We rent out small robot arms, and they come back having been crashed, overloaded and left running for weeks. We want one compact joint reducer, with its own output bearing, for new arms and for repairs.

1. Volume is 3,000 a year. Price aim: 240 dollars each.
2. Ratio 75:1. Our 100 W servo gives 0.4 N m continuously and averages 2,000 rpm.
3. Output torque: 15.7 N m rated, 36 N m at repeated starts and stops, 69.5 N m momentarily in a crash.
4. It carries the arm's next link unaided: 60 N m of tilting moment and 1,000 N radially.
5. Play at the output: under 1 arc minute.
6. Life: 10,000 hours at rated torque and 2,000 rpm input.
7. At most 27 mm long over everything, and at most 500 g.
8. Housing: 80 mm H7 bore, with eight M4 on a 73 mm circle. Most housings have the threads behind the unit; some have a plate with clearance holes in front. We can mill relief pockets 5 mm deep in the rear seat.
9. Driven link, in front: 59 mm H7 bore, eight M3 screws on a 53 mm circle, and a 47 mm opening inside them.
10. Motor shaft: hollow, 15 mm outside, with our cables inside. It runs in the motor's bearings. Its flange has four holes on a 24.5 mm circle: M4 clearance holes when it comes from the front, M3 threads when it comes from the rear.
11. Indoor use, with the unit at up to 70 °C. Grease must stay in past the turning output. Our own parts close both ends and carry their own O-rings.
12. Our workshop must be able to open the unit and renew seals and bearing elements.
13. The maker should be a precision gear and bearing shop with turning, milling, gear cutting, grinding and heat treatment, and with outside suppliers for forgings, castings, mouldings, sheet metal, coatings, seals and standard parts.

---

**What the joint asks for**

The motor must turn 0.4 N m into 15.7 N m at 75:1, so the efficiency must reach 15.7 / (75 × 0.4) = 52%. The hard cases are the 69.5 N m crash, the 36 N m starts that repeat for years, and the 60 N m tilt. All of it has to fit between a 15 mm shaft and an 80 mm bore, in 27 mm of length.

**Fitting 75:1 around a hollow shaft**

1. *A strain wave gear, not planets.* Two equal planetary stages of 8.66:1 in a 60 mm ring gear need a sun of 60 / 7.66 = 7.8 mm, and the shaft through it is 15 mm. Three stages allow an 18.6 mm sun, but with under 2 mm of wall including the teeth, and three sets of play. A strain wave gear does the whole ratio in one mesh around an open centre.

2. *A hat-shaped flexspline, not a cup.* With a cup, the output bearing sits behind it: a 14 mm ring plus a 22 mm cup is 36 mm. A hat turns its diaphragm outward, so the bearing wraps around the tube. The gear is then 22 mm long, or 26 mm over the rear screw heads. The price is a short tube that bends into a cone.

3. *148 and 150 teeth, module 0.3.* With the flexspline held, the ratio is 150 / 2 = 75. At module 0.4 the mesh would be 60 mm across, outside the link's 53 mm screw circle. At 0.2 it would be 30 mm, with no room for a bearing around the shaft's screws.

**A thin wall that bends twice a turn**

4. *The wave.* The cam is 32.52 by 31.48 mm, so each lobe lifts the flexspline by 0.26 mm. The lift grows with distance from the diaphragm: 0.19 at the rear of the teeth and 0.30 at the front. The tooth gaps therefore sink by 0.01 toward the rear and 0.03 toward the front, so that the coned teeth bear along their width.

5. *Stub teeth.* The flexspline's tips lie at radius 22.19 and the circular spline's at 22.22. The round parts slide through each other, and the wave then meshes them 22.19 + 0.26 − 22.22 = 0.23 mm deep. The flexspline's teeth are 6.5 mm wide, and 6.2 mm of that meshes. At 4.5 mm, with 4.2 mm meshing, the repeated 36 N m would bring their roots to 0.98 of the fatigue limit. The roots are also peened with fine shot, as width alone is not enough.

6. *Wall and rim.* Tube and diaphragm are 0.15 mm thick. In a crash the tube's shear is 69,500 / (2π × 21.3² × 0.15) = 162 MPa. Bending stress rises with thickness, so I go no thicker; I estimate 200 MPa in the diaphragm. Shallow gaps leave 0.56 mm of rim under the roots over the balls.

7. *Steel.* 42CrMo4 hollow bar is bought at 38 HRC and machined at that hardness, so the thin wall never meets a quench. This saves a forging die and a heat treatment, which serves the price.

**A bearing that flexes**

8. The wave bearing has 23 balls of 3.5 mm between thin 100Cr6 rings. The rings are made round, and the cam springs them oval. The outer ring's outside is crowned to a 60 mm radius, so the coned flexspline rocks over the balls and not on an edge.

9. The cam is C45. Its oval is finish milled, and balls from gauges 0.001 mm apart are matched to the measured cam and rings, which avoids grinding an oval. The motor's bearings already locate the shaft, so the unit has no input bearing.

**Carrying the link in one row**

10. *Crossed rollers running directly in the two main rings.* A slim bought bearing of 50 × 66 × 8 mm would leave (68.5 − 66) / 2 = 1.25 mm of steel to the M4 holes. With the V grooves ground into the rings, 2.2 mm remains behind the raceway, and two rings are saved.

11. *Load.* There are 40 rollers of 3.5 mm on a 59 mm circle, alternating at 90 degrees. The tilt puts 60,000 / (10 × 0.707 × 29.5) = 288 N on the worst one. With the radial load added I estimate 430 N. The channel is 0.002 mm narrower than the rollers, for preload.

12. *One-piece outer ring.* The rollers enter through a 6 mm radial hole. Its plug is ground together with the raceway, seats on a 90 degree head and is held by a cross pin.

**Faces that carry the torque**

13. With threads behind the unit, the customer's screws clamp the whole torque path. Eight M3 at 3 kN with friction of 0.15 hold 8 × 3,000 × 0.15 × 0.0265 = 95 N m, against 69.5. Scallops take the M4 heads from the front, and M4 threads between them serve the housings with a front plate. A front plate leaves the flexspline's brim to its own four M3, which hold 4 × 3,000 × 0.15 × 0.0365 = 66 N m. That covers the 36 N m starts, but in a crash the brim may slip through the dowel's 0.05 mm of play until the dowel stops it. That shifts the joint by 0.05 / 36, about 5 arc minutes, and stays open: eight brim screws would hold 131 N m. For 3 kN, all these M3 must be class 10.9 or better, which the parts list doesn't name yet.

**Keeping grease in**

14. The output turns at 2,000 / 75 = 27 rpm, or 0.08 m/s at the seal. A springless nitrile lip seal, 58 × 64 × 3, is enough. An O-ring seals under the brim, and anaerobic compound seals the loading plug and the circular spline's seat.

**Bought parts**

Balls, crowned rollers, lip seal, O-ring, two dowels, M3 and M2.5 screws, spring washers. There are no wires or hoses; the customer's cables run inside the hollow shaft.

**Making, at 3,000 a year**

- Outer and inner ring: 100Cr6 tube, turned, drilled and tapped soft, raceway hardened, ground.
- Loading plug: 100Cr6 bar, turned, nose hardened, ground in its own ring.
- Flexspline: turned, hobbed while round, teeth peened with fine shot by a coating supplier that also peens, with the tube masked, tips ground, tumbled.
- Circular spline: pre-tempered 42CrMo4 tube, turned, drilled, teeth broached.
- Cam: turned; oval and holes milled true to the bore.
- Wave bearing rings: turned, hardened, ground round.
- Cage and separators: injection moulded, as 3,000 cages and 120,000 separators repay their tools.

**Assembly**

1. Fold the lip seal into the outer ring; push in the inner ring from the rear.
2. Choose the roller gauge; feed rollers and separators through the hole.
3. Fit the plug, prove the preload by turning torque, press in the pin.
4. Fit the inner ring's dowel, the O-ring and the flexspline, and its four screws.
5. Slide on the circular spline from the front; fit its four screws with thread adhesive.
6. Fill the wave bearing, add cage and cam, and turn the set into the flexspline from the front.

Service runs in reverse. The pin and the plug are tapped so that they can be drawn.

**Check against the brief**

- Price: not costed. Pre-tempered bar, the milled cam and raceways in the main rings serve it.
- Ratio 75:1: met.
- Motor torque: to be tested. At an assumed 65% efficiency it needs 15.7 / 75 / 0.65 = 0.32 N m.
- Rated torque: to be tested; the roots are estimated at 0.51 of their fatigue limit, before peening.
- 36 N m repeated: to be tested. With 4.5 mm teeth the roots would be at an estimated 0.98 of the limit here and at 0.60 at 15.7 N m. The torque's part of the 0.98 is thus (0.98 − 0.60) × 36 / (36 − 15.7) = 0.67, and the wave's is 0.31. The wider teeth bring the sum to 0.67 × 4.2 / 6.2 + 0.31 = 0.76, if the load spreads evenly along them. It rests on every lot of bar showing 38 HRC. A flexspline that cracks lets the arm drop, and 1 / 0.76 = 1.3 is too thin for that, so peening has to raise the limit 0.76 × 1.5 = 1.14 times. Before any unit is released, fatigue tests must show a factor of about 1.5. Peening adds to the price and may warp the thin tube.
- 69.5 N m: to be tested. The tube's 162 MPa is far below its shear yield of about 0.58 × 1,070 = 620, but its buckling and any jumping of the teeth have still to be worked out. With 4.5 mm teeth the estimated notch peak would be 1,070 MPa, about the yield point. The wider teeth cut only the torque's part of it, to 4.2 / 6.2 = 0.68, and the test must show that no root yields. With a front plate, friction at the brim alone misses it, at 66 N m, and the dowel must take the rest.
- Tilt and radial load: to be tested; contact pressure is estimated at up to 2.2 GPa, against the 4.0 that ISO 76 allows.
- Play: to be tested. Ball play of 0.004 mm a side gives 2 × 0.004 × tan 23° / 22.2, about 32 arc seconds. That leaves 28, or 0.003 mm at the teeth, for hobbing and broaching errors, whose tolerances must be set to suit.
- Life: to be tested; about 11,400 hours estimated for the wave bearing with no ball play. Its life at the 0.004 mm a side that the fit allows, and that of the crossed rollers, must be calculated before release.
- Length 26 mm, of 27: met. Mass, of 500 g: met; outer ring 192, inner ring 77, circular spline 53, flexspline 44, cam 33 and the rest 35 make about 434 g before grease.
- Fit to housing, link and shaft: met. The cam has a 15 mm H7 bore, with M4 threads and M3 clearance holes on 24.5 mm for either flange. The four rear screw heads need 4 mm of the pocket depth, and the flexspline stands 0.3 mm in front of the link's seat, inside its opening.
- Grease and 70 °C: to be tested.
- Workshop access: met, but new rollers and balls must come in the gauges that were fitted, and by this order a new lip seal means taking the rollers out.

One more point is open: until the shaft is screwed on, only friction holds the wave generator in. It needs a transport retainer, which isn't in the model yet.

design.py (build123d, millimetres) builds the pieces and their assembly, and ends with product, the parts list, where each made piece names the folder of its shop programs. Its other words: bodies: what moves as one, the first standing still; joins: how the copies of a body hold; joints: a tree, each at 0 in the pose drawn; flexible: thin and springy; couples: gears, screws, belts and cables; order: each copy with the way it comes from, and how far; show: about six seconds of the product at work; stands: false if it is held, hung or bolted down; mounted: what a wall, door or bench holds; bends: pressed aside as the other moves; part_of: the larger machine; carries: the load of its use; yearly: how many are made in a year; spec: the ratings, loads, sizes and flows of such a product.

FILE: design.py
"""Ultra-flat strain wave gear unit for a robot joint: size 17, hat flexspline, 75:1, crossed roller output bearing."""

import math

from build123d import *


# Each ring is built about Z with its rear face on z = 0; +Z is the input side.
BREAK, FINE_BREAK = 0.3, 0.1  # lead-ins and edge breaks
SLIP = 0.01  # clearance on the diameter of each pilot
PIN_PRESS, PIN_PLAY = 0.02, 0.1  # a dowel is tight in its ring, and free in the piece that it only clocks
PIN_ROOM = 1  # beyond a dowel in its blind hole
PITCH = {2.5: 0.45, 3: 0.5, 4: 0.7}  # ISO metric coarse
DRILL_POINT = 140

# Gearing. With the outer ring held, the output turns with the input at 2 / 150, 75:1; with the circular spline held, against it at 2 / 148.
MODULE = 0.3
FLEX_TEETH = 148
SPLINE_TEETH = FLEX_TEETH + 2
RATIO = SPLINE_TEETH / (SPLINE_TEETH - FLEX_TEETH)
PRESSURE_ANGLE, SHIFT = 25, -0.6  # the flexspline's involute leans 24 degrees over its working height
ADDENDUM = 0.17  # stub teeth
FLEX_DEDENDUM, SPLINE_DEDENDUM = 0.7 * MODULE, MODULE  # shallow, wide gaps leave the flexspline a rim of 0.56 under its teeth
FLEX_ROOT_ROUND = 0.08  # as the hob leaves it on each side of the root, which is then peened with fine shot
WAVE = 0.26  # each lobe of the cam; the short tube cones, so the teeth move 0.19 at their rear end and 0.30 at the front
REAR_RELIEF, FRONT_RELIEF, CROWN_FROM_END = 0.01, 0.03, 2.5  # from over the balls the gaps sink toward both ends, so that the coned teeth bear along their width
TIP_CLEAR = 0.03  # the flexspline, still round, passes through the circular spline; the wave then meshes them 0.23 deep
SPLINE_GAP, SPLINE_FLANK = 0.515, 23  # width at the tips before rounding, and lean: flank lies on flank, without play, from 3 to 25 degrees beside each lobe
SPLINE_TIP_ROUND = 0.17  # tip relief: the teeth enter 0.05 clear, and the momentary torque winds them up by 0.02
PAST_TIP = 0.01  # the broach clears the turned tips
FLEX_PITCH_R = MODULE * (FLEX_TEETH / 2 + SHIFT)
FLEX_TIP_R, FLEX_ROOT_R = FLEX_PITCH_R + ADDENDUM, FLEX_PITCH_R - FLEX_DEDENDUM
SPLINE_TIP_R, SPLINE_ROOT_R = FLEX_TIP_R + TIP_CLEAR, MODULE * (SPLINE_TEETH / 2 + SHIFT) + SPLINE_DEDENDUM
SPLINE_FLANK_R = SPLINE_TIP_R - PAST_TIP + SPLINE_TIP_ROUND * (1 - math.sin(math.radians(SPLINE_FLANK)))  # where the straight flank begins

# Outer ring
OUTER_D = 80
OUTER_W = 14
MOUNT_PCD = 73
MOUNT_COUNT = 8
MOUNT_HOLE, MOUNT_MOUTH = 4.5, 0.2  # ISO 273 medium, for M4
MOUNT_THREAD = 4
MOUNT_THREAD_DEPTH, MOUNT_DRILL_DEPTH = 6.4, 7.6
MOUNT_ANGLE = 180 / MOUNT_COUNT / 2  # the loading hole lies on +X, midway between a tapped hole and a scallop
SCALLOP_W = 7.5
SCALLOP_DEPTH = 3.7
OUTER_BORE = 60  # in front of the raceway's land: room for the seal's lip
BRIM_PILOT_D = 62  # H7
BRIM_PILOT_DEPTH = 2
SEAL_MOUTH_D = 61
SEAL_OD, SEAL_GROOVE_W = 64, 2.8  # a closed groove behind the narrow mouth
SEAL_WALL = 1.6  # in front of the groove
O_RING_BORE, O_RING_CORD = 64, 1
O_GROOVE_W, O_GROOVE_DEPTH = 1.5, 0.8  # squeezed 20%, filled 65%

# Crossed roller bearing
RACE_PCD = 59
RACE_Z = 5.7  # above the outer ring's rear face
LAND_GAP = 0.2  # between the rings beside the raceway, so that the flanks reach past the rollers' faces
OUTER_LAND_D, INNER_LAND_D = RACE_PCD + LAND_GAP, RACE_PCD - LAND_GAP
LAND_END = 2.9  # in front of the raceway's middle; there both lands fall back at 45 degrees, clear of the seal
ROLLER_D, ROLLER_L, ROLLER_EDGE = 3.5, 3.4, 0.15
ROLLER_CROWN, ROLLER_CROWN_L = 0.006, 0.4  # each end of the face falls away, so that no edge bears
ROLLER_COUNT = 40
RACE_PRELOAD = 0.002  # the channel is ground so much narrower than the rollers: no play
VEE = (ROLLER_D - RACE_PRELOAD) / math.sqrt(2)  # from the rollers' circle to the apex of either groove
RELIEF_W, RELIEF_DEPTH = 0.5, 0.1  # grinding relief and grease way, past the apex
SEPARATOR_D, SEPARATOR_L, SADDLE_R = 2.8, 1.8, 2
SEPARATOR_WEB = 1.08  # sorted by it, they leave the whole train 1.4 of play: enough for the last roller, too little for one to fall over
SEPARATOR_PCD = 58.46  # where two crossed neighbours come closest
PLUG_D = 6  # H7
PLUG_SUNK = 0.3  # under the rim
PLUG_HEAD_D, PLUG_SEAT_DEPTH = 7.2, 1.1  # its 90 degree head stops in the countersink, with the cross hole in line
PLUG_SLOT_W, PLUG_SLOT_DEPTH = 0.8, 0.6  # along the raceway: a driver clocks the plug by it
PLUG_THREAD, PLUG_THREAD_DEPTH, PLUG_DRILL_DEPTH = 2.5, 2.9, 3.6  # to hold and pull it by; it opens into the cross hole
PLUG_PIN_D, PLUG_PIN_L, PLUG_PIN_LEAD = 3, 12, 0.5  # m6; it is seated on both sides of the plug
PLUG_PIN_PCD, PLUG_PIN_PRESS = 72, 0.01  # ring and plug are reamed as one; a light press, so that the pin can be drawn
PLUG_PIN_THREAD, PLUG_PIN_THREAD_DEPTH = 2, 4  # to draw it by
PLUG_PIN_PROUD, BRIM_PIN_DEPTH = 1.5, 1.7  # this end clocks the flexspline, whose blind hole shuts the pin in

# Inner ring
INNER_D = 58  # also the land of the lip seal
INNER_BORE = 45
INNER_W = 10.5
INNER_SET_IN = 2.5  # from the outer ring's rear face: room for the diaphragm
INNER_CHAMFER = 0.8  # clears the diaphragm's radius
SEAL_W, SEAL_BODY, SEAL_LIP_T = 3, 1.5, 1.1  # width, radial thickness of its body, and the lip's thickness along the axis
SEAL_GRIP, SEAL_LIP = 0.15, 0.25  # squeeze a side, of the body in its groove and of the lip on its land
SEAL_LEAD, SEAL_LEAD_L = 0.5, 1.5  # an 18 degree cone that starts 0.25 a side inside the free lip
OUTPUT_THREAD = 3
THREAD_DEPTH, THREAD_DRILL_DEPTH = 4.2, 5
SPLINE_PIN_D, SPLINE_PIN_L, SPLINE_PIN_LEAD = 2.5, 6, 0.4  # ISO 8734 m6
SPLINE_PIN_PROUD = 2

# Circular spline
SPLINE_D = 59  # h7 pilot for the driven link
SPLINE_T = 6.5
SPLINE_HUB_D, SPLINE_HUB_L = 47, 1.3
OUTPUT_PCD = 53
OUTPUT_COUNT = 8
OUTPUT_HOLE = 3.4  # ISO 273 medium, for M3
SPLINE_SCREW = 2.5
SPLINE_SCREW_L, SPLINE_SCREW_HOLE = 6, 2.9
SPLINE_SCREW_COUNT = 4
SPLINE_SCREW_ANGLE = -180 / OUTPUT_COUNT
SPLINE_PIN_ANGLE = 180 / OUTPUT_COUNT
POCKET_W, POCKET_DEPTH, POCKET_BREAK = 5.5, 3.9, 0.2

# Flexspline. It and the two rings of the wave bearing are drawn round, as they are made; in the unit the cam springs all three oval by WAVE
FLEX_L = 22
FLEX_BORE = 42.5
FLEX_WALL = 0.15  # tube and diaphragm; the wave bends them to 200 MPa, of 330 that the steel endures as turned; the momentary torque shears them to 160
FLEX_BEND_R, FLEX_RIM_R = 1, 0.5  # from the diaphragm to the tube, and to the brim
TOOTH_W, TOOTH_RAMP = 6.5, 1  # 6.2 of the width meshes; the repeated torque needs it at the roots
BRIM_T = 2.2
BRIM_SPIGOT = 1.8  # 1.2 of land in its pilot, of which 1 is in before the O-ring is touched
BRIM_RECESS_D = 61
BRIM_SCREW = 3
BRIM_SCREW_L, BRIM_SCREW_HOLE = 8, 3.4
BRIM_SCREW_COUNT = 4
BRIM_THREAD_DEPTH, BRIM_DRILL_DEPTH = 5.8, 7
WASHER_BORE, WASHER_D, WASHER_T, WASHER_SPLIT = 3.1, 5.6, 1, 0.2  # DIN 7980, on the screw before it goes in

# Wave generator
CAM_D = 32
CAM_BORE = 15  # H7, for the motor's shaft
CAM_MOUTH_D, CAM_MOUTH_ANGLE = 17, 120
CAM_PCD = 24.5
CAM_HOLE_COUNT = 4
CAM_THREAD = 4
CAM_HOLE, CAM_SINK_D, CAM_SINK_DEPTH = 3.4, 6, 3.3  # for ISO 4762 M3
CAM_SHOULDER_D, CAM_SHOULDER_H = 33.6, 0.9
CAM_COLLAR_D, CAM_COLLAR_T = 37.5, 1.4  # keeps the cage in
WAVE_BEARING_W = 5
CAM_PRESS = 0.03  # of the inner ring on the cam
WAVE_INNER_BORE, WAVE_INNER_OD = CAM_D - CAM_PRESS, 33.8
WAVE_OUTER_ID, WAVE_OUTER_OD = 40, FLEX_BORE - 0.005  # paired with its flexspline, into which it slides
WAVE_INNER_EDGE, WAVE_OUTER_EDGE = 0.2, 0.3  # with the lead-ins of cam and flexspline, they ride over the lobes
BALL_D, BALL_COUNT, BALL_PCD = 3.5, 23, 36.9
GROOVE_R = 1.8
WAVE_CROWN_R = 60  # across the outer ring's outside: the coned flexspline rocks on it over the balls, clear of its edges
BALL_PLAY = CAM_PRESS / 4  # a side; the cam stretches the inner ring and takes it up, so the whole wave reaches the flexspline
CAGE_WALL, CAGE_BACK, CAGE_H = 2.1, 1.2, 4.8
CAGE_POCKET = BALL_D + 0.5  # on the oval each ball runs half of WAVE ahead and behind
CAGE_DRAFT = 1

# Levels of the pieces' rear faces above the brim's
OUTER_Z = BRIM_T
INNER_Z = OUTER_Z + INNER_SET_IN
SPLINE_Z = INNER_Z + INNER_W - SPLINE_HUB_L
SEAL_GROOVE_Z = OUTER_W - SEAL_WALL - SEAL_GROOVE_W / 2
SEAL_Z = OUTER_Z + SEAL_GROOVE_Z - SEAL_W / 2
WAVE_BEARING_Z = FLEX_L - WAVE_BEARING_W
BALL_Z = FLEX_L - WAVE_BEARING_W / 2
CAM_SEAT_Z = CAM_COLLAR_T + CAM_SHOULDER_H
CAM_W = CAM_SEAT_Z + WAVE_BEARING_W
CAM_Z = FLEX_L - CAM_W
CAGE_Z = BALL_Z - CAGE_POCKET / 2 - CAGE_BACK
SPLINE_W = SPLINE_HUB_L + SPLINE_T
INNER_RACE_Z = RACE_Z - INNER_SET_IN
DIAPHRAGM_Z = BRIM_T + BRIM_SPIGOT
BAND_Z, CROWN_Z = FLEX_L - TOOTH_W, FLEX_L - CROWN_FROM_END
PLUG_END, PLUG_SEAT = OUTER_D / 2 - PLUG_SUNK, OUTER_D / 2 - PLUG_SEAT_DEPTH
O_GROOVE_R = O_RING_BORE / 2 + O_GROOVE_W / 2
PLUG_PIN_DEPTH = PLUG_PIN_L - PLUG_PIN_PROUD + PIN_ROOM
INNER_PIN_DEPTH = SPLINE_PIN_L - SPLINE_PIN_PROUD + PIN_ROOM
SPLINE_PIN_DEPTH = SPLINE_PIN_PROUD + PIN_ROOM

HOUSING_TURN, CAM_TURN, BALL_TURN = 180, 51, 95
OUTPUT_TURN = CAM_TURN / RATIO - 360 / SPLINE_TEETH


def polar(radius, angle):
    return radius * math.cos(math.radians(angle)), radius * math.sin(math.radians(angle))


def circle_of(pcd, count, start=0):
    return [polar(pcd / 2, start + 360 * k / count) for k in range(count)]


MOUNT_HOLES = circle_of(MOUNT_PCD, MOUNT_COUNT, -MOUNT_ANGLE)
MOUNT_THREADS = circle_of(MOUNT_PCD, MOUNT_COUNT, MOUNT_ANGLE)
BRIM_SCREWS = MOUNT_THREADS[1::MOUNT_COUNT // BRIM_SCREW_COUNT]
PLUG_PIN_AT = (PLUG_PIN_PCD / 2, 0)
OUTPUT_HOLES = circle_of(OUTPUT_PCD, OUTPUT_COUNT)
SPLINE_SCREWS = circle_of(OUTPUT_PCD, SPLINE_SCREW_COUNT, SPLINE_SCREW_ANGLE)
SPLINE_PIN_AT = polar(OUTPUT_PCD / 2, SPLINE_PIN_ANGLE)
CAM_THREADS = circle_of(CAM_PCD, CAM_HOLE_COUNT)
CAM_HOLES = circle_of(CAM_PCD, CAM_HOLE_COUNT, 180 / CAM_HOLE_COUNT)  # off both axes of the oval: no counterbore lies under a lobe


def section(points):
    """A half section for revolving, from (radius, z) corners."""
    with BuildSketch(Plane.XZ) as sketch:
        Polygon(*points, align=None)
    return sketch.sketch


def drilled(d, depth, mouth=0.0, thread_d=0.0, thread_depth=0.0):
    """What a drill takes out below z = 0: countersunk mouth, thread at its major diameter, and the point."""
    top = (thread_d or d) / 2
    wall = [(top + mouth, 0), (top, -mouth)] if mouth else [(top, 0)]
    thread = [(top, -thread_depth), (d / 2, -thread_depth)] if thread_d else []
    with BuildPart() as hole:
        revolve(section([(0, 0), *wall, *thread, (d / 2, -depth), (0, -depth - d / 2 / math.tan(math.radians(DRILL_POINT / 2)))]), Axis.Z)
    return hole.part


def tapped(thread, thread_depth, drill_depth, mouth):
    return drilled(thread - PITCH[thread], drill_depth, mouth, thread, thread_depth)


def slot_edge(width, z, size):
    """What a chamfer mill takes off the edge of an open pocket in the face at z."""
    with BuildPart() as edge:
        with BuildSketch(Plane.XY.offset(z)):
            SlotCenterToCenter(width, width + 2 * size)
        extrude(amount=-2 * size, taper=45)
    return edge.part


def vee_groove(land_r, z, side):
    """Corners of a 90 degree raceway with its relief, from rear to front; side is 1 in the outer ring, -1 in the inner."""
    apex = RACE_PCD / 2 + side * VEE
    mouth, neck, floor = abs(apex - land_r), apex - side * RELIEF_W / 2, apex + side * RELIEF_DEPTH
    return [(land_r, z - mouth), (neck, z - RELIEF_W / 2), (floor, z - RELIEF_W / 2), (floor, z + RELIEF_W / 2), (neck, z + RELIEF_W / 2), (land_r, z + mouth)]


def land_step(land_r, beside_r, z):
    """Corners of the slope from the land of the raceway at z to the face in front of it."""
    return [(land_r, z + LAND_END), (beside_r, z + LAND_END + abs(beside_r - land_r))]


def flex_tooth(r):
    """Half the width of the flexspline's involute tooth at r, at its crown."""
    pressure = math.radians(PRESSURE_ANGLE)
    roll = math.acos(MODULE * FLEX_TEETH / 2 * math.cos(pressure) / r)
    return r * ((math.pi / 2 + 2 * SHIFT * math.tan(pressure)) / FLEX_TEETH + math.tan(pressure) - pressure - math.tan(roll) + roll)


def tooth_relief(z):
    """How much deeper than at the crown the flexspline's gaps are cut at z."""
    return max(FRONT_RELIEF * (z - CROWN_Z) / (FLEX_L - CROWN_Z), REAR_RELIEF * (CROWN_Z - z) / (CROWN_Z - BAND_Z))


def spline_gap(r):
    """Half the width of the circular spline's gap at r: a straight flank, which runs into the radius at the tooth's tip."""
    lean = math.radians(SPLINE_FLANK)
    half = SPLINE_GAP / 2 - (max(r, SPLINE_FLANK_R) - SPLINE_TIP_R) * math.tan(lean)
    from_centre = SPLINE_TIP_ROUND * math.sin(lean) + max(SPLINE_FLANK_R - r, 0)
    return half + SPLINE_TIP_ROUND * math.cos(lean) - math.sqrt(max(SPLINE_TIP_ROUND ** 2 - from_centre ** 2, 0))


def flank(radii, half_width, side):
    """Points on one side of a gap that lies on +X."""
    return [polar(r, side * math.degrees(half_width(r) / r)) for r in radii]


def flex_gap_cutter():
    """One gap of the flexspline, on +X: involute flanks and a rounded root, sunk toward both ends."""
    radii = (FLEX_ROOT_R, FLEX_PITCH_R, FLEX_PITCH_R + MODULE)
    left, right = (flank(radii, lambda r: math.pi * r / FLEX_TEETH - flex_tooth(r), side) for side in (1, -1))
    with BuildPart() as cutter:
        for z in (BAND_Z - TOOTH_RAMP, CROWN_Z, FLEX_L):
            with BuildSketch(Plane(origin=(-tooth_relief(z), 0, z))) as gap:
                with BuildLine():
                    ThreePointArc(*left)
                    ThreePointArc(*right)
                    Line(left[0], right[0])
                    Line(left[-1], right[-1])
                make_face()
                fillet(gap.vertices().sort_by(Axis.X)[:2], FLEX_ROOT_ROUND)
        loft(ruled=True)
    return cutter.part


def spline_gap_cutter():
    """One gap of the circular spline, on +X."""
    radii = (SPLINE_TIP_R - PAST_TIP, SPLINE_TIP_R + PAST_TIP, SPLINE_FLANK_R, SPLINE_ROOT_R)
    left, right = (flank(radii, spline_gap, side) for side in (1, -1))
    with BuildPart() as cutter:
        with BuildSketch():
            with BuildLine():
                ThreePointArc(*left[:3])
                ThreePointArc(*right[:3])
                Polyline(*left[2:], *right[:1:-1])
                Line(left[0], right[0])
            make_face()
        extrude(amount=SPLINE_W, dir=(0, 0, 1))
    return cutter.part


def outer_ring_section():
    r, pilot, land, bore, mouth, seat = OUTER_D / 2, BRIM_PILOT_D / 2, OUTER_LAND_D / 2, OUTER_BORE / 2, SEAL_MOUTH_D / 2, SEAL_OD / 2
    rear, front = SEAL_GROOVE_Z - SEAL_GROOVE_W / 2, SEAL_GROOVE_Z + SEAL_GROOVE_W / 2
    return [(pilot + BREAK, 0), (r - BREAK, 0), (r, BREAK), (r, OUTER_W - BREAK), (r - BREAK, OUTER_W), (mouth + BREAK, OUTER_W), (mouth, OUTER_W - 2 * BREAK),
            (mouth, front), (seat, front), (seat, rear), (bore, rear),  # groove of the lip seal
            *land_step(land, bore, RACE_Z)[::-1], *vee_groove(land, RACE_Z, 1)[::-1],
            (land, BRIM_PILOT_DEPTH + BREAK), (land + BREAK, BRIM_PILOT_DEPTH), (pilot, BRIM_PILOT_DEPTH), (pilot, BREAK)]


def make_outer_ring():
    with BuildPart() as ring:
        revolve(section(outer_ring_section()), Axis.Z)
        with BuildSketch(Plane.XY.offset(OUTER_W)):  # scallops, open to the rim
            with PolarLocations(MOUNT_PCD / 2 + SCALLOP_W / 2, MOUNT_COUNT, -MOUNT_ANGLE):
                SlotCenterToCenter(SCALLOP_W, SCALLOP_W)
        extrude(amount=-SCALLOP_DEPTH, mode=Mode.SUBTRACT)
        with PolarLocations(MOUNT_PCD / 2 + SCALLOP_W / 2, MOUNT_COUNT, -MOUNT_ANGLE):
            add(slot_edge(SCALLOP_W, OUTER_W, BREAK), mode=Mode.SUBTRACT)
        with Locations(*[(x, y, OUTER_W - SCALLOP_DEPTH) for x, y in MOUNT_HOLES]):
            CounterSinkHole(MOUNT_HOLE / 2, MOUNT_HOLE / 2 + MOUNT_MOUTH, counter_sink_angle=90)
        with Locations(*[(x, y, OUTER_W) for x, y in MOUNT_THREADS]):
            add(tapped(MOUNT_THREAD, MOUNT_THREAD_DEPTH, MOUNT_DRILL_DEPTH, BREAK), mode=Mode.SUBTRACT)
        with Locations(*[Plane((x, y, 0), z_dir=(0, 0, -1)) for x, y in BRIM_SCREWS]):
            add(tapped(BRIM_SCREW, BRIM_THREAD_DEPTH, BRIM_DRILL_DEPTH, FINE_BREAK), mode=Mode.SUBTRACT)
        with BuildSketch():  # O-ring groove
            Circle(O_GROOVE_R + O_GROOVE_W / 2)
            Circle(O_GROOVE_R - O_GROOVE_W / 2, mode=Mode.SUBTRACT)
        extrude(amount=O_GROOVE_DEPTH, mode=Mode.SUBTRACT)
        with Locations(Plane((OUTER_D / 2, 0, RACE_Z), z_dir=(1, 0, 0))):  # loading hole for the rollers
            CounterSinkHole(PLUG_D / 2, PLUG_D / 2 + PLUG_SEAT_DEPTH, (OUTER_D - RACE_PCD) / 2, counter_sink_angle=90)
        with Locations(Plane((*PLUG_PIN_AT, 0), z_dir=(0, 0, -1))):
            add(drilled(PLUG_PIN_D - PLUG_PIN_PRESS, PLUG_PIN_DEPTH, BREAK), mode=Mode.SUBTRACT)
    return ring.part


def plug_section():
    """(radius, x) from nose to head."""
    r, head, nose = (PLUG_D - SLIP) / 2, PLUG_HEAD_D / 2, OUTER_LAND_D / 2
    on_seat = [(radius, PLUG_SEAT + radius - PLUG_D / 2) for radius in (r, head)]
    return [(r - FINE_BREAK, nose), (r, nose + FINE_BREAK), *on_seat, (head, PLUG_END)]


def make_loading_plug():
    """Lies along +X with the bearing's axis as Z. It is pinned in the ring while the raceway is ground, so the notch in its nose carries that on without a step."""
    with BuildPart() as plug:
        with BuildSketch():
            Polygon((PLUG_END, 0), *[(x, r) for r, x in plug_section()[::-1]], (OUTER_LAND_D / 2, 0), align=None)
        revolve(axis=Axis.X)
        revolve(section(vee_groove(RACE_PCD / 2, 0, 1)).rotate(Axis.Z, -15), Axis.Z, 30, mode=Mode.SUBTRACT)
        with Locations((*PLUG_PIN_AT, 0)):
            Hole((PLUG_PIN_D - PLUG_PIN_PRESS) / 2)
        with Locations(Plane((*PLUG_PIN_AT, -PLUG_D / 2), z_dir=(0, 0, -1))):  # lead-in for the pin
            add(drilled(PLUG_PIN_D - PLUG_PIN_PRESS, PLUG_D / 2, PLUG_PIN_LEAD), mode=Mode.SUBTRACT)
        with Locations(Plane((PLUG_END, 0, 0), z_dir=(1, 0, 0))):
            add(tapped(PLUG_THREAD, PLUG_THREAD_DEPTH, PLUG_DRILL_DEPTH, FINE_BREAK), mode=Mode.SUBTRACT)
        with Locations((PLUG_END, 0, 0)):
            Box(2 * PLUG_SLOT_DEPTH, 2 * PLUG_HEAD_D, PLUG_SLOT_W, mode=Mode.SUBTRACT)
    return plug.part


def inner_ring_section():
    r, land, bore, pilot, pilot_z = INNER_D / 2, INNER_LAND_D / 2, INNER_BORE / 2, SPLINE_HUB_D / 2, INNER_W - SPLINE_HUB_L - BREAK
    return [(bore + INNER_CHAMFER, 0), (land - BREAK, 0), (land, BREAK), *vee_groove(land, INNER_RACE_Z, -1), *land_step(land, r, INNER_RACE_Z),
            (r, INNER_W - SEAL_LEAD_L), (r - SEAL_LEAD, INNER_W),
            (pilot + BREAK, INNER_W), (pilot, INNER_W - BREAK), (pilot, pilot_z), (bore, pilot_z), (bore, INNER_CHAMFER)]


def make_inner_ring():
    with BuildPart() as ring:
        revolve(section(inner_ring_section()), Axis.Z)
        for thread, places in ((OUTPUT_THREAD, OUTPUT_HOLES), (SPLINE_SCREW, SPLINE_SCREWS)):
            with Locations(*[(x, y, INNER_W) for x, y in places]):
                add(tapped(thread, THREAD_DEPTH, THREAD_DRILL_DEPTH, FINE_BREAK), mode=Mode.SUBTRACT)
        with Locations((*SPLINE_PIN_AT, INNER_W)):
            add(drilled(SPLINE_PIN_D - PIN_PRESS, INNER_PIN_DEPTH, BREAK), mode=Mode.SUBTRACT)
    return ring.part


def make_roller():
    r, end = ROLLER_D / 2, ROLLER_L / 2
    face = end - ROLLER_EDGE
    straight = face - ROLLER_CROWN_L
    with BuildPart() as roller:
        with BuildSketch(Plane.XZ):
            with BuildLine():
                Line((0, -end), (0, end))
                Line((r, -straight), (r, straight))
                for side in (1, -1):
                    TangentArc((r, side * straight), (r - ROLLER_CROWN, side * face), tangent=(0, side))
                    Polyline((r - ROLLER_CROWN, side * face), (r - ROLLER_EDGE, side * end), (0, side * end))
            make_face()
        revolve(axis=Axis.Z)
    return roller.part


def make_separator():
    """A saddle on each face."""
    with BuildPart() as separator:
        with BuildSketch():
            Circle(SEPARATOR_D / 2)
        extrude(amount=SEPARATOR_L / 2, both=True)
        for side, turn in ((1, (90, 0, 0)), (-1, (0, 90, 0))):
            with Locations((0, 0, side * (SEPARATOR_WEB / 2 + SADDLE_R))):
                Cylinder(SADDLE_R, 2 * SEPARATOR_D, rotation=turn, mode=Mode.SUBTRACT)
    return separator.part


def circular_spline_section():
    r, hub, bore = SPLINE_D / 2, (SPLINE_HUB_D - SLIP) / 2, SPLINE_TIP_R
    return [(bore + BREAK, 0), (hub - BREAK, 0), (hub, BREAK), (hub, SPLINE_HUB_L), (r - BREAK, SPLINE_HUB_L), (r, SPLINE_HUB_L + BREAK),
            (r, SPLINE_W - BREAK), (r - BREAK, SPLINE_W), (bore + BREAK, SPLINE_W), (bore, SPLINE_W - BREAK), (bore, BREAK)]


def make_circular_spline():
    with BuildPart() as spline:
        revolve(section(circular_spline_section()), Axis.Z)
        with BuildSketch(Plane.XY.offset(SPLINE_W)):  # pockets for the screw heads, open to the rim
            with PolarLocations(OUTPUT_PCD / 2 + POCKET_W / 2, SPLINE_SCREW_COUNT, SPLINE_SCREW_ANGLE):
                SlotCenterToCenter(POCKET_W, POCKET_W)
        extrude(amount=-POCKET_DEPTH, mode=Mode.SUBTRACT)
        with PolarLocations(OUTPUT_PCD / 2 + POCKET_W / 2, SPLINE_SCREW_COUNT, SPLINE_SCREW_ANGLE):
            add(slot_edge(POCKET_W, SPLINE_W, POCKET_BREAK), mode=Mode.SUBTRACT)
        with Locations(*SPLINE_SCREWS):
            Hole(SPLINE_SCREW_HOLE / 2)
        with Locations(*[(x, y, SPLINE_W) for x, y in OUTPUT_HOLES]):
            CounterSinkHole(OUTPUT_HOLE / 2, OUTPUT_HOLE / 2 + FINE_BREAK, counter_sink_angle=90)
        with Locations(Plane((*SPLINE_PIN_AT, SPLINE_HUB_L), z_dir=(0, 0, -1))):
            add(drilled(SPLINE_PIN_D + PIN_PLAY, SPLINE_PIN_DEPTH, BREAK), mode=Mode.SUBTRACT)
        with PolarLocations(0, SPLINE_TEETH):  # internal teeth
            add(spline_gap_cutter(), mode=Mode.SUBTRACT)
    return spline.part


def flexspline_section():
    r, spigot, recess, bore, tip = OUTER_D / 2, (BRIM_PILOT_D - SLIP) / 2, BRIM_RECESS_D / 2, FLEX_BORE / 2, FLEX_TIP_R
    tube, back_z = bore + FLEX_WALL, DIAPHRAGM_Z - FLEX_WALL
    return [(recess + BREAK, 0), (r - BREAK, 0), (r, BREAK), (r, BRIM_T - FINE_BREAK), (r - FINE_BREAK, BRIM_T),  # brim
            (spigot, BRIM_T), (spigot, DIAPHRAGM_Z - BREAK), (spigot - BREAK, DIAPHRAGM_Z), (tube, DIAPHRAGM_Z),  # spigot and diaphragm
            (tube, BAND_Z - TOOTH_RAMP), (tip, BAND_Z), (tip, FLEX_L - FINE_BREAK), (tip - FINE_BREAK, FLEX_L),  # tube and toothed band
            (bore + FINE_BREAK, FLEX_L), (bore, FLEX_L - BREAK), (bore, back_z), (recess, back_z), (recess, BREAK)]  # bore and recess


def make_flexspline():
    bore, back_z = FLEX_BORE / 2, DIAPHRAGM_Z - FLEX_WALL
    with BuildPart() as flex:
        with BuildSketch(Plane.XZ) as wall:
            Polygon(*flexspline_section(), align=None)
            for corner, radius in (((bore + FLEX_WALL, DIAPHRAGM_Z), FLEX_BEND_R), ((bore, back_z), FLEX_BEND_R + FLEX_WALL), ((BRIM_RECESS_D / 2, back_z), FLEX_RIM_R)):
                fillet(wall.vertices().sort_by_distance(corner)[0], radius)
        revolve(axis=Axis.Z)
        for d, places in ((MOUNT_HOLE, MOUNT_HOLES), (BRIM_SCREW_HOLE, BRIM_SCREWS)):
            with Locations(*[Plane((x, y, 0), z_dir=(0, 0, -1)) for x, y in places]):
                CounterSinkHole(d / 2, d / 2 + MOUNT_MOUTH, counter_sink_angle=90)
        with Locations((*PLUG_PIN_AT, BRIM_T)):
            Hole((PLUG_PIN_D + PIN_PLAY) / 2, BRIM_PIN_DEPTH)
        with PolarLocations(0, FLEX_TEETH, 180 / FLEX_TEETH):  # external teeth, one of them on +X
            add(flex_gap_cutter(), mode=Mode.SUBTRACT)
    return flex.part


def make_cam():
    """The major axis is X."""
    with BuildPart() as cam:
        with BuildSketch():
            Circle(CAM_COLLAR_D / 2)
        extrude(amount=CAM_COLLAR_T)
        with BuildSketch():
            Circle(CAM_SHOULDER_D / 2)
        extrude(amount=CAM_SEAT_Z)
        with BuildSketch(Plane.XY.offset(CAM_SEAT_Z)):
            Ellipse(CAM_D / 2 + WAVE, CAM_D / 2 - WAVE)
        extrude(amount=WAVE_BEARING_W)
        chamfer(cam.faces().sort_by(Axis.Z)[-1].edges(), WAVE_INNER_EDGE)
        with Locations((0, 0, CAM_W)):
            CounterSinkHole(CAM_BORE / 2, CAM_MOUTH_D / 2, counter_sink_angle=CAM_MOUTH_ANGLE)
        chamfer(cam.faces().sort_by(Axis.Z)[0].edges(), BREAK)
        with Locations(*[(x, y, CAM_W) for x, y in CAM_HOLES]):
            CounterBoreHole(CAM_HOLE / 2, CAM_SINK_D / 2, CAM_SINK_DEPTH)
            CounterSinkHole(CAM_HOLE / 2, CAM_SINK_D / 2 + FINE_BREAK, counter_sink_angle=90)
        with Locations(*[(x, y, CAM_W) for x, y in CAM_THREADS]):
            CounterSinkHole(CAM_THREAD / 2, CAM_THREAD / 2 + BREAK, counter_sink_angle=90)
    return cam.part


def groove_centre(side):
    """Radius of the centre of a ball groove's arc; side is 1 in the outer ring, -1 in the inner."""
    return BALL_PCD / 2 + side * (BALL_D / 2 + BALL_PLAY - GROOVE_R)


def wave_ring(bore, outside, edge, side, crown_r=None):
    with BuildPart() as ring:
        with BuildSketch(Plane.XZ) as wall:
            with Locations((bore / 2, 0)):
                Rectangle((outside - bore) / 2, WAVE_BEARING_W, align=Align.MIN)
            chamfer(wall.vertices(), edge)
            if crown_r:
                with Locations((outside / 2 - crown_r, WAVE_BEARING_W / 2)):
                    Circle(crown_r, mode=Mode.INTERSECT)
            with Locations((groove_centre(side), WAVE_BEARING_W / 2)):
                Circle(GROOVE_R, mode=Mode.SUBTRACT)
        revolve(axis=Axis.Z)
    return ring.part


def make_wave_inner_ring():
    return wave_ring(WAVE_INNER_BORE, WAVE_INNER_OD, WAVE_INNER_EDGE, -1)


def make_wave_outer_ring():
    return wave_ring(WAVE_OUTER_ID, WAVE_OUTER_OD, WAVE_OUTER_EDGE, 1, WAVE_CROWN_R)


def make_ball():
    with BuildPart() as ball:
        Sphere(BALL_D / 2)
    return ball.part


def make_cage():
    """A comb: its back lies toward the cam's collar, its fingers stand between the balls."""
    r, half, lean = BALL_PCD / 2, CAGE_WALL / 2, math.tan(math.radians(CAGE_DRAFT))
    with BuildPart() as pocket:
        with BuildSketch(Plane.YZ.offset(r)):
            with Locations((0, CAGE_BACK + CAGE_POCKET / 2)):
                Circle(CAGE_POCKET / 2)
                Polygon((CAGE_POCKET / 2, 0), (CAGE_POCKET / 2 + lean * CAGE_H, CAGE_H), (-CAGE_POCKET / 2 - lean * CAGE_H, CAGE_H), (-CAGE_POCKET / 2, 0), align=None)
        extrude(amount=CAGE_WALL, both=True)
    with BuildPart() as cage:
        revolve(section([(r - half, 0), (r + half, 0), (r + half - lean * CAGE_H, CAGE_H), (r - half + lean * CAGE_H, CAGE_H)]), Axis.Z)
        with PolarLocations(0, BALL_COUNT):
            add(pocket.part, mode=Mode.SUBTRACT)
    return cage.part


def make_lip_seal():
    """All rubber, drawn free. Its body is clamped in the groove; the lip leans toward the grease at z = 0."""
    outside, lip = SEAL_OD / 2 + SEAL_GRIP, INNER_D / 2 - SEAL_LIP
    body, root_z, nose = outside - SEAL_BODY, SEAL_W - BREAK, SEAL_LIP_T / 2
    with BuildPart() as seal:
        revolve(section([(body, 0), (outside - BREAK, 0), (outside, BREAK), (outside, SEAL_W - BREAK), (outside - BREAK, SEAL_W), (body, SEAL_W),
                         (body, root_z), (lip, BREAK + nose), (lip + nose, BREAK), (body, root_z - SEAL_LIP_T)]), Axis.Z)
    return seal.part


def make_o_ring():
    with BuildPart() as ring:
        Torus((O_RING_BORE + O_RING_CORD) / 2, O_RING_CORD / 2)
    return ring.part


def dowel(d, length, lead):
    r, nose = d / 2, d / 2 - lead * math.tan(math.radians(15))
    with BuildPart() as pin:
        revolve(section([(0, 0), (nose, 0), (r, lead), (r, length - lead), (nose, length), (0, length)]), Axis.Z)
    return pin.part


def make_plug_pin():
    with BuildPart() as pin:
        add(dowel(PLUG_PIN_D, PLUG_PIN_L, PLUG_PIN_LEAD))
        with Locations(Plane.XY.rotated((180, 0, 0))):
            add(drilled(PLUG_PIN_THREAD, PLUG_PIN_THREAD_DEPTH), mode=Mode.SUBTRACT)
    return pin.part


def make_spline_pin():
    return dowel(SPLINE_PIN_D, SPLINE_PIN_L, SPLINE_PIN_LEAD)


def cap_screw(d, length, head_d, key):
    """ISO 4762: the head is as high as the thread is thick."""
    with BuildPart() as screw:
        Cylinder(head_d / 2, d, align=(Align.CENTER, Align.CENTER, Align.MIN))
        fillet(screw.faces().sort_by(Axis.Z)[-1].edges(), d / 10)
        Cylinder(d / 2, length, align=(Align.CENTER, Align.CENTER, Align.MAX))
        chamfer(screw.faces().sort_by(Axis.Z)[0].edges(), 0.6 * PITCH[d])
        with BuildSketch(Plane.XY.offset(d)):
            RegularPolygon(key / 2, 6, major_radius=False)
        extrude(amount=-0.55 * d, mode=Mode.SUBTRACT)
    return screw.part


def make_brim_screw():
    return cap_screw(BRIM_SCREW, BRIM_SCREW_L, 5.5, 2.5)


def make_spring_washer():
    """Drawn flat, as it sits."""
    with BuildPart() as washer:
        with BuildSketch():
            Circle(WASHER_D / 2)
            Circle(WASHER_BORE / 2, mode=Mode.SUBTRACT)
            Rectangle(WASHER_D, WASHER_SPLIT, align=(Align.MAX, Align.CENTER), mode=Mode.SUBTRACT)
        extrude(amount=WASHER_T)
    return washer.part


def make_spline_screw():
    return cap_screw(SPLINE_SCREW, SPLINE_SCREW_L, 4.5, 2)


UNIT = Pos(0, OUTER_Z + OUTER_W, OUTER_D / 2) * Rot(90, 0, 0)
HOUSING, OUTPUT, INPUT = (UNIT * Rot(0, 0, turn) for turn in (HOUSING_TURN, OUTPUT_TURN, CAM_TURN))
ROLLER_ANGLES = [360 * k / ROLLER_COUNT for k in range(ROLLER_COUNT)]
SEPARATOR_ANGLES = [angle + 180 / ROLLER_COUNT for angle in ROLLER_ANGLES]
BALL_ANGLES = [BALL_TURN + 360 * k / BALL_COUNT for k in range(BALL_COUNT)]


def crossed(angles, pcd, skew=0.0):
    """Places round the raceway that lean 45 degrees outward and inward in turn."""
    return [HOUSING * Rot(0, 0, angle) * Pos(pcd / 2, 0, OUTER_Z + RACE_Z) * Rot(skew * (-1) ** k, 45 * (-1) ** k, 0) for k, angle in enumerate(angles)]

ROLLER_PLACES = crossed(ROLLER_ANGLES, RACE_PCD)
SEPARATOR_PLACES = crossed(SEPARATOR_ANGLES, SEPARATOR_PCD, 180 / ROLLER_COUNT)  # each seats itself square to both of its rollers
BALL_PLACES = [UNIT * Pos(*polar(BALL_PCD / 2, angle), BALL_Z) for angle in BALL_ANGLES]

if __name__ == "__main__":
    roller, separator, ball = make_roller(), make_separator(), make_ball()
    washer, brim_screw, spline_screw = make_spring_washer(), make_brim_screw(), make_spline_screw()
    assembly = Compound(children=[
        HOUSING * Pos(0, 0, OUTER_Z) * make_outer_ring(),  # Outer ring-1
        HOUSING * Pos(0, 0, OUTER_Z + RACE_Z) * make_loading_plug(),  # Loading plug-1
        HOUSING * Pos(*PLUG_PIN_AT, OUTER_Z - PLUG_PIN_PROUD) * make_plug_pin(),  # Plug pin-1
        HOUSING * Pos(0, 0, SEAL_Z) * make_lip_seal(),  # Lip seal-1
        HOUSING * Pos(0, 0, OUTER_Z + O_GROOVE_DEPTH / 2) * make_o_ring(),  # O-ring-1
        HOUSING * make_flexspline(),  # Flexspline-1
        *[HOUSING * Pos(x, y, -WASHER_T) * washer for x, y in BRIM_SCREWS],  # Spring washer
        *[HOUSING * Pos(x, y, -WASHER_T) * Rot(180, 0, 0) * brim_screw for x, y in BRIM_SCREWS],  # Brim screw
        *[place * roller for place in ROLLER_PLACES],  # Roller
        *[place * Rot(90, 0, 0) * separator for place in SEPARATOR_PLACES],  # Separator
        OUTPUT * Pos(0, 0, INNER_Z) * make_inner_ring(),  # Inner ring-1
        OUTPUT * Pos(*SPLINE_PIN_AT, INNER_Z + INNER_W + SPLINE_PIN_PROUD - SPLINE_PIN_L) * make_spline_pin(),  # Spline pin-1
        OUTPUT * Pos(0, 0, SPLINE_Z) * make_circular_spline(),  # Circular spline-1
        *[OUTPUT * Pos(x, y, SPLINE_Z + SPLINE_W - POCKET_DEPTH) * spline_screw for x, y in SPLINE_SCREWS],  # Spline screw
        INPUT * Pos(0, 0, CAM_Z) * make_cam(),  # Cam-1
        INPUT * Pos(0, 0, WAVE_BEARING_Z) * make_wave_inner_ring(),  # Wave bearing inner ring-1
        HOUSING * Pos(0, 0, WAVE_BEARING_Z) * make_wave_outer_ring(),  # Wave bearing outer ring-1
        *[place * ball for place in BALL_PLACES],  # Ball
        UNIT * Rot(0, 0, BALL_TURN) * Pos(0, 0, CAGE_Z) * make_cage(),  # Cage-1
    ])

CENTRE, AXIS = [0, 0, OUTER_D / 2], [0, -1, 0]
FRONT, REAR, LOADING_SIDE = AXIS, [0, 1, 0], [-1, 0, 0]


def copies(piece, count):
    return [f"{piece}-{k + 1}" for k in range(count)]


ROLLERS, SEPARATORS, BALLS = copies("Roller", ROLLER_COUNT), copies("Separator", ROLLER_COUNT), copies("Ball", BALL_COUNT)

# Rolling without slip, in turns for one turn of the inner ring: the orbit of the train, and the spin of each element in it.
ROLLER_RISE = ROLLER_D / math.sqrt(2)
BALL_ORBIT, ROLLER_ORBIT = (1 - BALL_D / BALL_PCD) / 2, (1 - ROLLER_RISE / RACE_PCD) / 2
BALL_SPIN, ROLLER_SPIN = -BALL_ORBIT * (BALL_PCD + BALL_D) / BALL_D, -ROLLER_ORBIT * (RACE_PCD + ROLLER_RISE) / ROLLER_D


def hinge(body, on="housing", place=None):
    """Endless, about the unit's axis or about the Z of a place."""
    at, axis = (list(place.position), list(place.z_axis.direction)) if place else (CENTRE, AXIS)
    return {"name": body, "type": "hinge", "on": on, "moves": body, "at": at, "axis": axis}


def rolls(body, drive, ratio, element, ring):
    return {"follows": body, "drive": drive, "ratio": ratio, "between": [element, ring], "friction": True, "planet": True}


def far_side_first(pieces, angles, mouth):
    """Each copy with its turn back to the place where it is fed in."""
    return sorted(((piece, (mouth - angle + 180) % 360 - 180) for piece, angle in zip(pieces, angles)), key=lambda item: -abs(item[1]))


def loaded(piece, turn):
    """A roller or separator goes in at the loading hole and is pushed round the raceway; for the last roller the train's play is gathered at the hole."""
    lip = (SEPARATOR_L - SEPARATOR_WEB) / 2
    way = {"turn": {"at": CENTRE, "axis": AXIS, "angle": turn}} if turn else {"aside": {SEPARATORS[0]: [0, 0, -lip], SEPARATORS[-1]: [0, 0, lip]}}
    return {"put": [piece], **way, "from": LOADING_SIDE, "travel": 15}


def filled(ball, turn):
    """A ball drops in at the top, where the inner ring is pushed away, and is rolled round to its place."""
    # Past half full the inner ring can't move aside, and the last balls snap in with the outer ring sprung oval
    return {"put": [ball], "turn": {"at": CENTRE, "axis": AXIS, "angle": turn}, "aside": {"Wave bearing inner ring-1": [0, 0, -0.6]}, "path": [[0, 0, -0.3], [0, -10, 0]]}


def screwed_with_washer(n):
    steps = [{"put": [f"Brim screw-{n}"]}, {"put": [f"Spring washer-{n}"], "from": FRONT, "travel": 10}]
    return [{"group": f"screw and washer {n}", "steps": steps}, {"put": [f"@screw and washer {n}"], "from": REAR, "travel": 12}]


RADIAL_LOAD, TILTING_MOMENT = 1000, 60
TILT_AT = [0, OUTER_Z + OUTER_W - SPLINE_Z - SPLINE_W, (OUTER_D + OUTPUT_PCD) / 2]  # on the circular spline's face, at the top of its hole circle
RATED_TORQUE, MOMENTARY_TORQUE, EFFICIENCY = 15.7, 69.5, 0.65

# The unit is sold greased, without motor, brake, encoder or cable. The motor's shaft sets the cam's depth, and the host's cables pass through the cam's bore.
# The drive runs from the cam through the wave bearing to the flexspline, which the outer ring holds, and by its teeth to the circular spline.
# The user's eight M4 through the scallops and eight M3 through the circular spline clamp the faces that carry the torque; the unit's own screws retain its pieces.
# Anaerobic compound locks the spline screws and seals the loading plug and the circular spline's seat; it holds no piece and is listed as no join
product = {
    "name": "Ultra-flat strain wave gear unit, size 17, 75:1",
    "yearly": 3000,
    "part_of": "robot joint",
    "stands": False,
    "mounted": ["Outer ring-1"],
    "pieces": {
        "Outer ring": {"folder": "outer_ring", "material": "bearing steel 100Cr6", "finish": "blackened steel"},
        "Inner ring": {"folder": "inner_ring", "material": "bearing steel 100Cr6", "finish": "ground steel"},
        "Loading plug": {"folder": "loading_plug", "material": "bearing steel 100Cr6", "finish": "blackened steel"},
        "Separator": {"folder": "separator", "material": "PA6", "finish": "white plastic"},
        "Flexspline": {"folder": "flexspline", "material": "alloy steel 42CrMo4", "finish": "oiled steel", "flexible": True},
        "Circular spline": {"folder": "circular_spline", "material": "alloy steel 42CrMo4", "finish": "blackened steel"},
        "Cam": {"folder": "cam", "material": "steel C45", "finish": "oiled steel"},
        "Wave bearing inner ring": {"folder": "wave_inner_ring", "material": "bearing steel 100Cr6", "finish": "ground steel", "flexible": True},  # 0.7 thick under its groove; it is sprung onto the cam
        "Wave bearing outer ring": {"folder": "wave_outer_ring", "material": "bearing steel 100Cr6", "finish": "ground steel"},
        "Cage": {"folder": "cage", "material": "PA6-GF30", "finish": "#3a3524 plastic"},
        "Ball": {"bought": f"bearing ball {BALL_D}, ISO 3290 grade G10, in gauges 0.001 apart", "material": "bearing steel, 62 HRC", "finish": "chrome", "grams": 0.175},
        "Roller": {"bought": f"cylindrical bearing roller {ROLLER_D} x {ROLLER_L}, ends crowned, grade G2, in gauges 0.002 apart", "material": "bearing steel, 62 HRC", "finish": "ground steel", "grams": 0.25},
        "Lip seal": {"bought": f"rotary shaft seal {INNER_D} x {SEAL_OD} x {SEAL_W}, all nbr, springless", "material": "rubber NBR", "finish": "black rubber", "grams": 1.5},
        "O-ring": {"bought": f"ORING {O_RING_BORE}x{O_RING_CORD}", "material": "rubber NBR"},
        "Plug pin": {"bought": f"hardened dowel pin {PLUG_PIN_D} m6 x {PLUG_PIN_L}, steel, one end tapped M{PLUG_PIN_THREAD}", "material": "hardened steel, 60 HRC", "finish": "ground steel", "grams": 0.56},
        "Spline pin": {"bought": f"hardened dowel pin {SPLINE_PIN_D} m6 x {SPLINE_PIN_L}, steel, ISO 8734", "material": "hardened steel, 60 HRC", "finish": "ground steel", "grams": 0.23},
        "Spring washer": {"bought": "spring lock washer M3, DIN 7980, square section, 3.1 x 5.6 x 1", "material": "spring steel", "finish": "blackened steel", "grams": 0.1},
        "Brim screw": {"bought": f"ISO4762 M{BRIM_SCREW}x{BRIM_SCREW_L}", "finish": "blackened steel"},
        "Spline screw": {"bought": f"ISO4762 M{SPLINE_SCREW}x{SPLINE_SCREW_L}", "finish": "stainless steel"},
    },
    "bodies": {
        "housing": ["Outer ring-1"],
        "input": ["Cam-1", "Wave bearing inner ring-1"],
        "output": ["Inner ring-1", "Spline pin-1", "Circular spline-1", *copies("Spline screw", SPLINE_SCREW_COUNT)],
        "ball train": ["Cage-1"],
        "roller train": SEPARATORS,
        **{element.lower(): [element] for element in BALLS + ROLLERS},
    },
    "joins": [
        ["Plug pin-1", "Outer ring-1", "press"],
        ["Plug pin-1", "Loading plug-1", "press"],
        ["Lip seal-1", "Outer ring-1", "press"],
        ["Spline pin-1", "Inner ring-1", "press"],
        ["Wave bearing inner ring-1", "Cam-1", "press"],
        # The wave bearing's outer ring has no join: it slides in, and the flexspline, sprung oval, grips it at both lobes
    ],
    "joints": [
        hinge("input"), hinge("output"), hinge("ball train"), hinge("roller train"),
        *[hinge(ball.lower(), "ball train", place) for ball, place in zip(BALLS, BALL_PLACES)],
        *[hinge(roller.lower(), "roller train", place) for roller, place in zip(ROLLERS, ROLLER_PLACES)],
    ],
    "couples": [
        {"follows": "output", "drive": "input", "ratio": 1 / RATIO, "between": ["Circular spline-1", "Cam-1"]},  # follower and driver; the teeth between them are the flexspline's, which stands still while the cam bends it
        rolls("ball train", "input", BALL_ORBIT, BALLS[0], "Wave bearing outer ring-1"),
        rolls("roller train", "output", ROLLER_ORBIT, ROLLERS[ROLLER_COUNT // 2], "Outer ring-1"),
        *[rolls(ball.lower(), "input", BALL_SPIN, ball, "Wave bearing inner ring-1") for ball in BALLS],
        *[rolls(roller.lower(), "output", ROLLER_SPIN, roller, "Inner ring-1") for roller in ROLLERS],
    ],
    "bends": [["Flexspline-1", "Cam-1"]],  # through the wave bearing
    "order": [
        {"put": ["Outer ring-1"]},
        {"put": ["Lip seal-1"], "from": FRONT, "travel": 10},  # folded through the mouth, it springs out into its groove
        {"put": ["Inner ring-1"], "from": REAR, "travel": 20},
        # Both raceways are gauged, and the rollers are taken from the gauge that gives RACE_PRELOAD; the ring's turning torque proves it before the plug is pinned.
        *[loaded(*item) for item in far_side_first(ROLLERS + SEPARATORS, ROLLER_ANGLES + SEPARATOR_ANGLES, 0)],
        {"put": ["Loading plug-1"], "from": LOADING_SIDE, "travel": 15},
        {"put": ["Plug pin-1"], "from": REAR, "travel": 12},
        {"put": ["Spline pin-1"], "from": FRONT, "travel": 10},
        {"put": ["O-ring-1"], "from": REAR, "travel": 5},
        {"put": ["Flexspline-1"], "from": REAR, "travel": 25},
        *[step for k in range(BRIM_SCREW_COUNT) for step in screwed_with_washer(k + 1)],
        {"put": ["Circular spline-1"], "from": FRONT, "travel": 12},
        {"put": copies("Spline screw", SPLINE_SCREW_COUNT), "from": FRONT, "travel": 12},
        # Cam and rings are gauged, and all balls are taken from the one gauge that leaves 0 to 0.004 of play a side once the inner ring is on its cam.
        {"group": "wave generator", "steps": [
            {"put": ["Wave bearing outer ring-1"]},
            {"put": ["Wave bearing inner ring-1"], "from": FRONT, "travel": 10},
            *[filled(*item) for item in far_side_first(BALLS, BALL_ANGLES, 90)],
            {"put": ["Cage-1"], "from": REAR, "travel": 10},
            {"put": ["Cam-1"], "from": REAR, "travel": 12},
        ]},
        {"put": ["@wave generator"], "from": FRONT, "travel": 15},  # it is turned slowly as it goes in, so that the teeth find their gaps
    ],
    "show": [{"move": {"input": 360}, "seconds": 1.5}, {"move": {"input": 90 * RATIO}, "seconds": 2.5}, {"move": {"input": 0}, "seconds": 2.5}],
    "carries": [{"on": ["Circular spline-1"], "newtons": RADIAL_LOAD}],
    "spec": {
        "size": [OUTER_D, FLEX_L + WASHER_T + BRIM_SCREW, OUTER_D],
        "grams": 450,
        "mates": [["Outer ring-1", f"PCD {MOUNT_PCD}"], ["Circular spline-1", f"PCD {OUTPUT_PCD}"], ["Cam-1", f"PCD {CAM_PCD}"]],
        "loads": [{"joint": "output", "newton_metres": MOMENTARY_TORQUE},
                  {"on": "Circular spline-1", "newtons": round(2000 * TILTING_MOMENT / OUTPUT_PCD), "way": REAR, "at": TILT_AT}],
        "work": [{"drive": "input", "by": "motor", "out": "output", "travel": 360 / RATIO, "newtons": 1000 * RATED_TORQUE, "rated": round(1000 * RATED_TORQUE / RATIO / EFFICIENCY)}],  # the host's servo of 100 W
    },
}
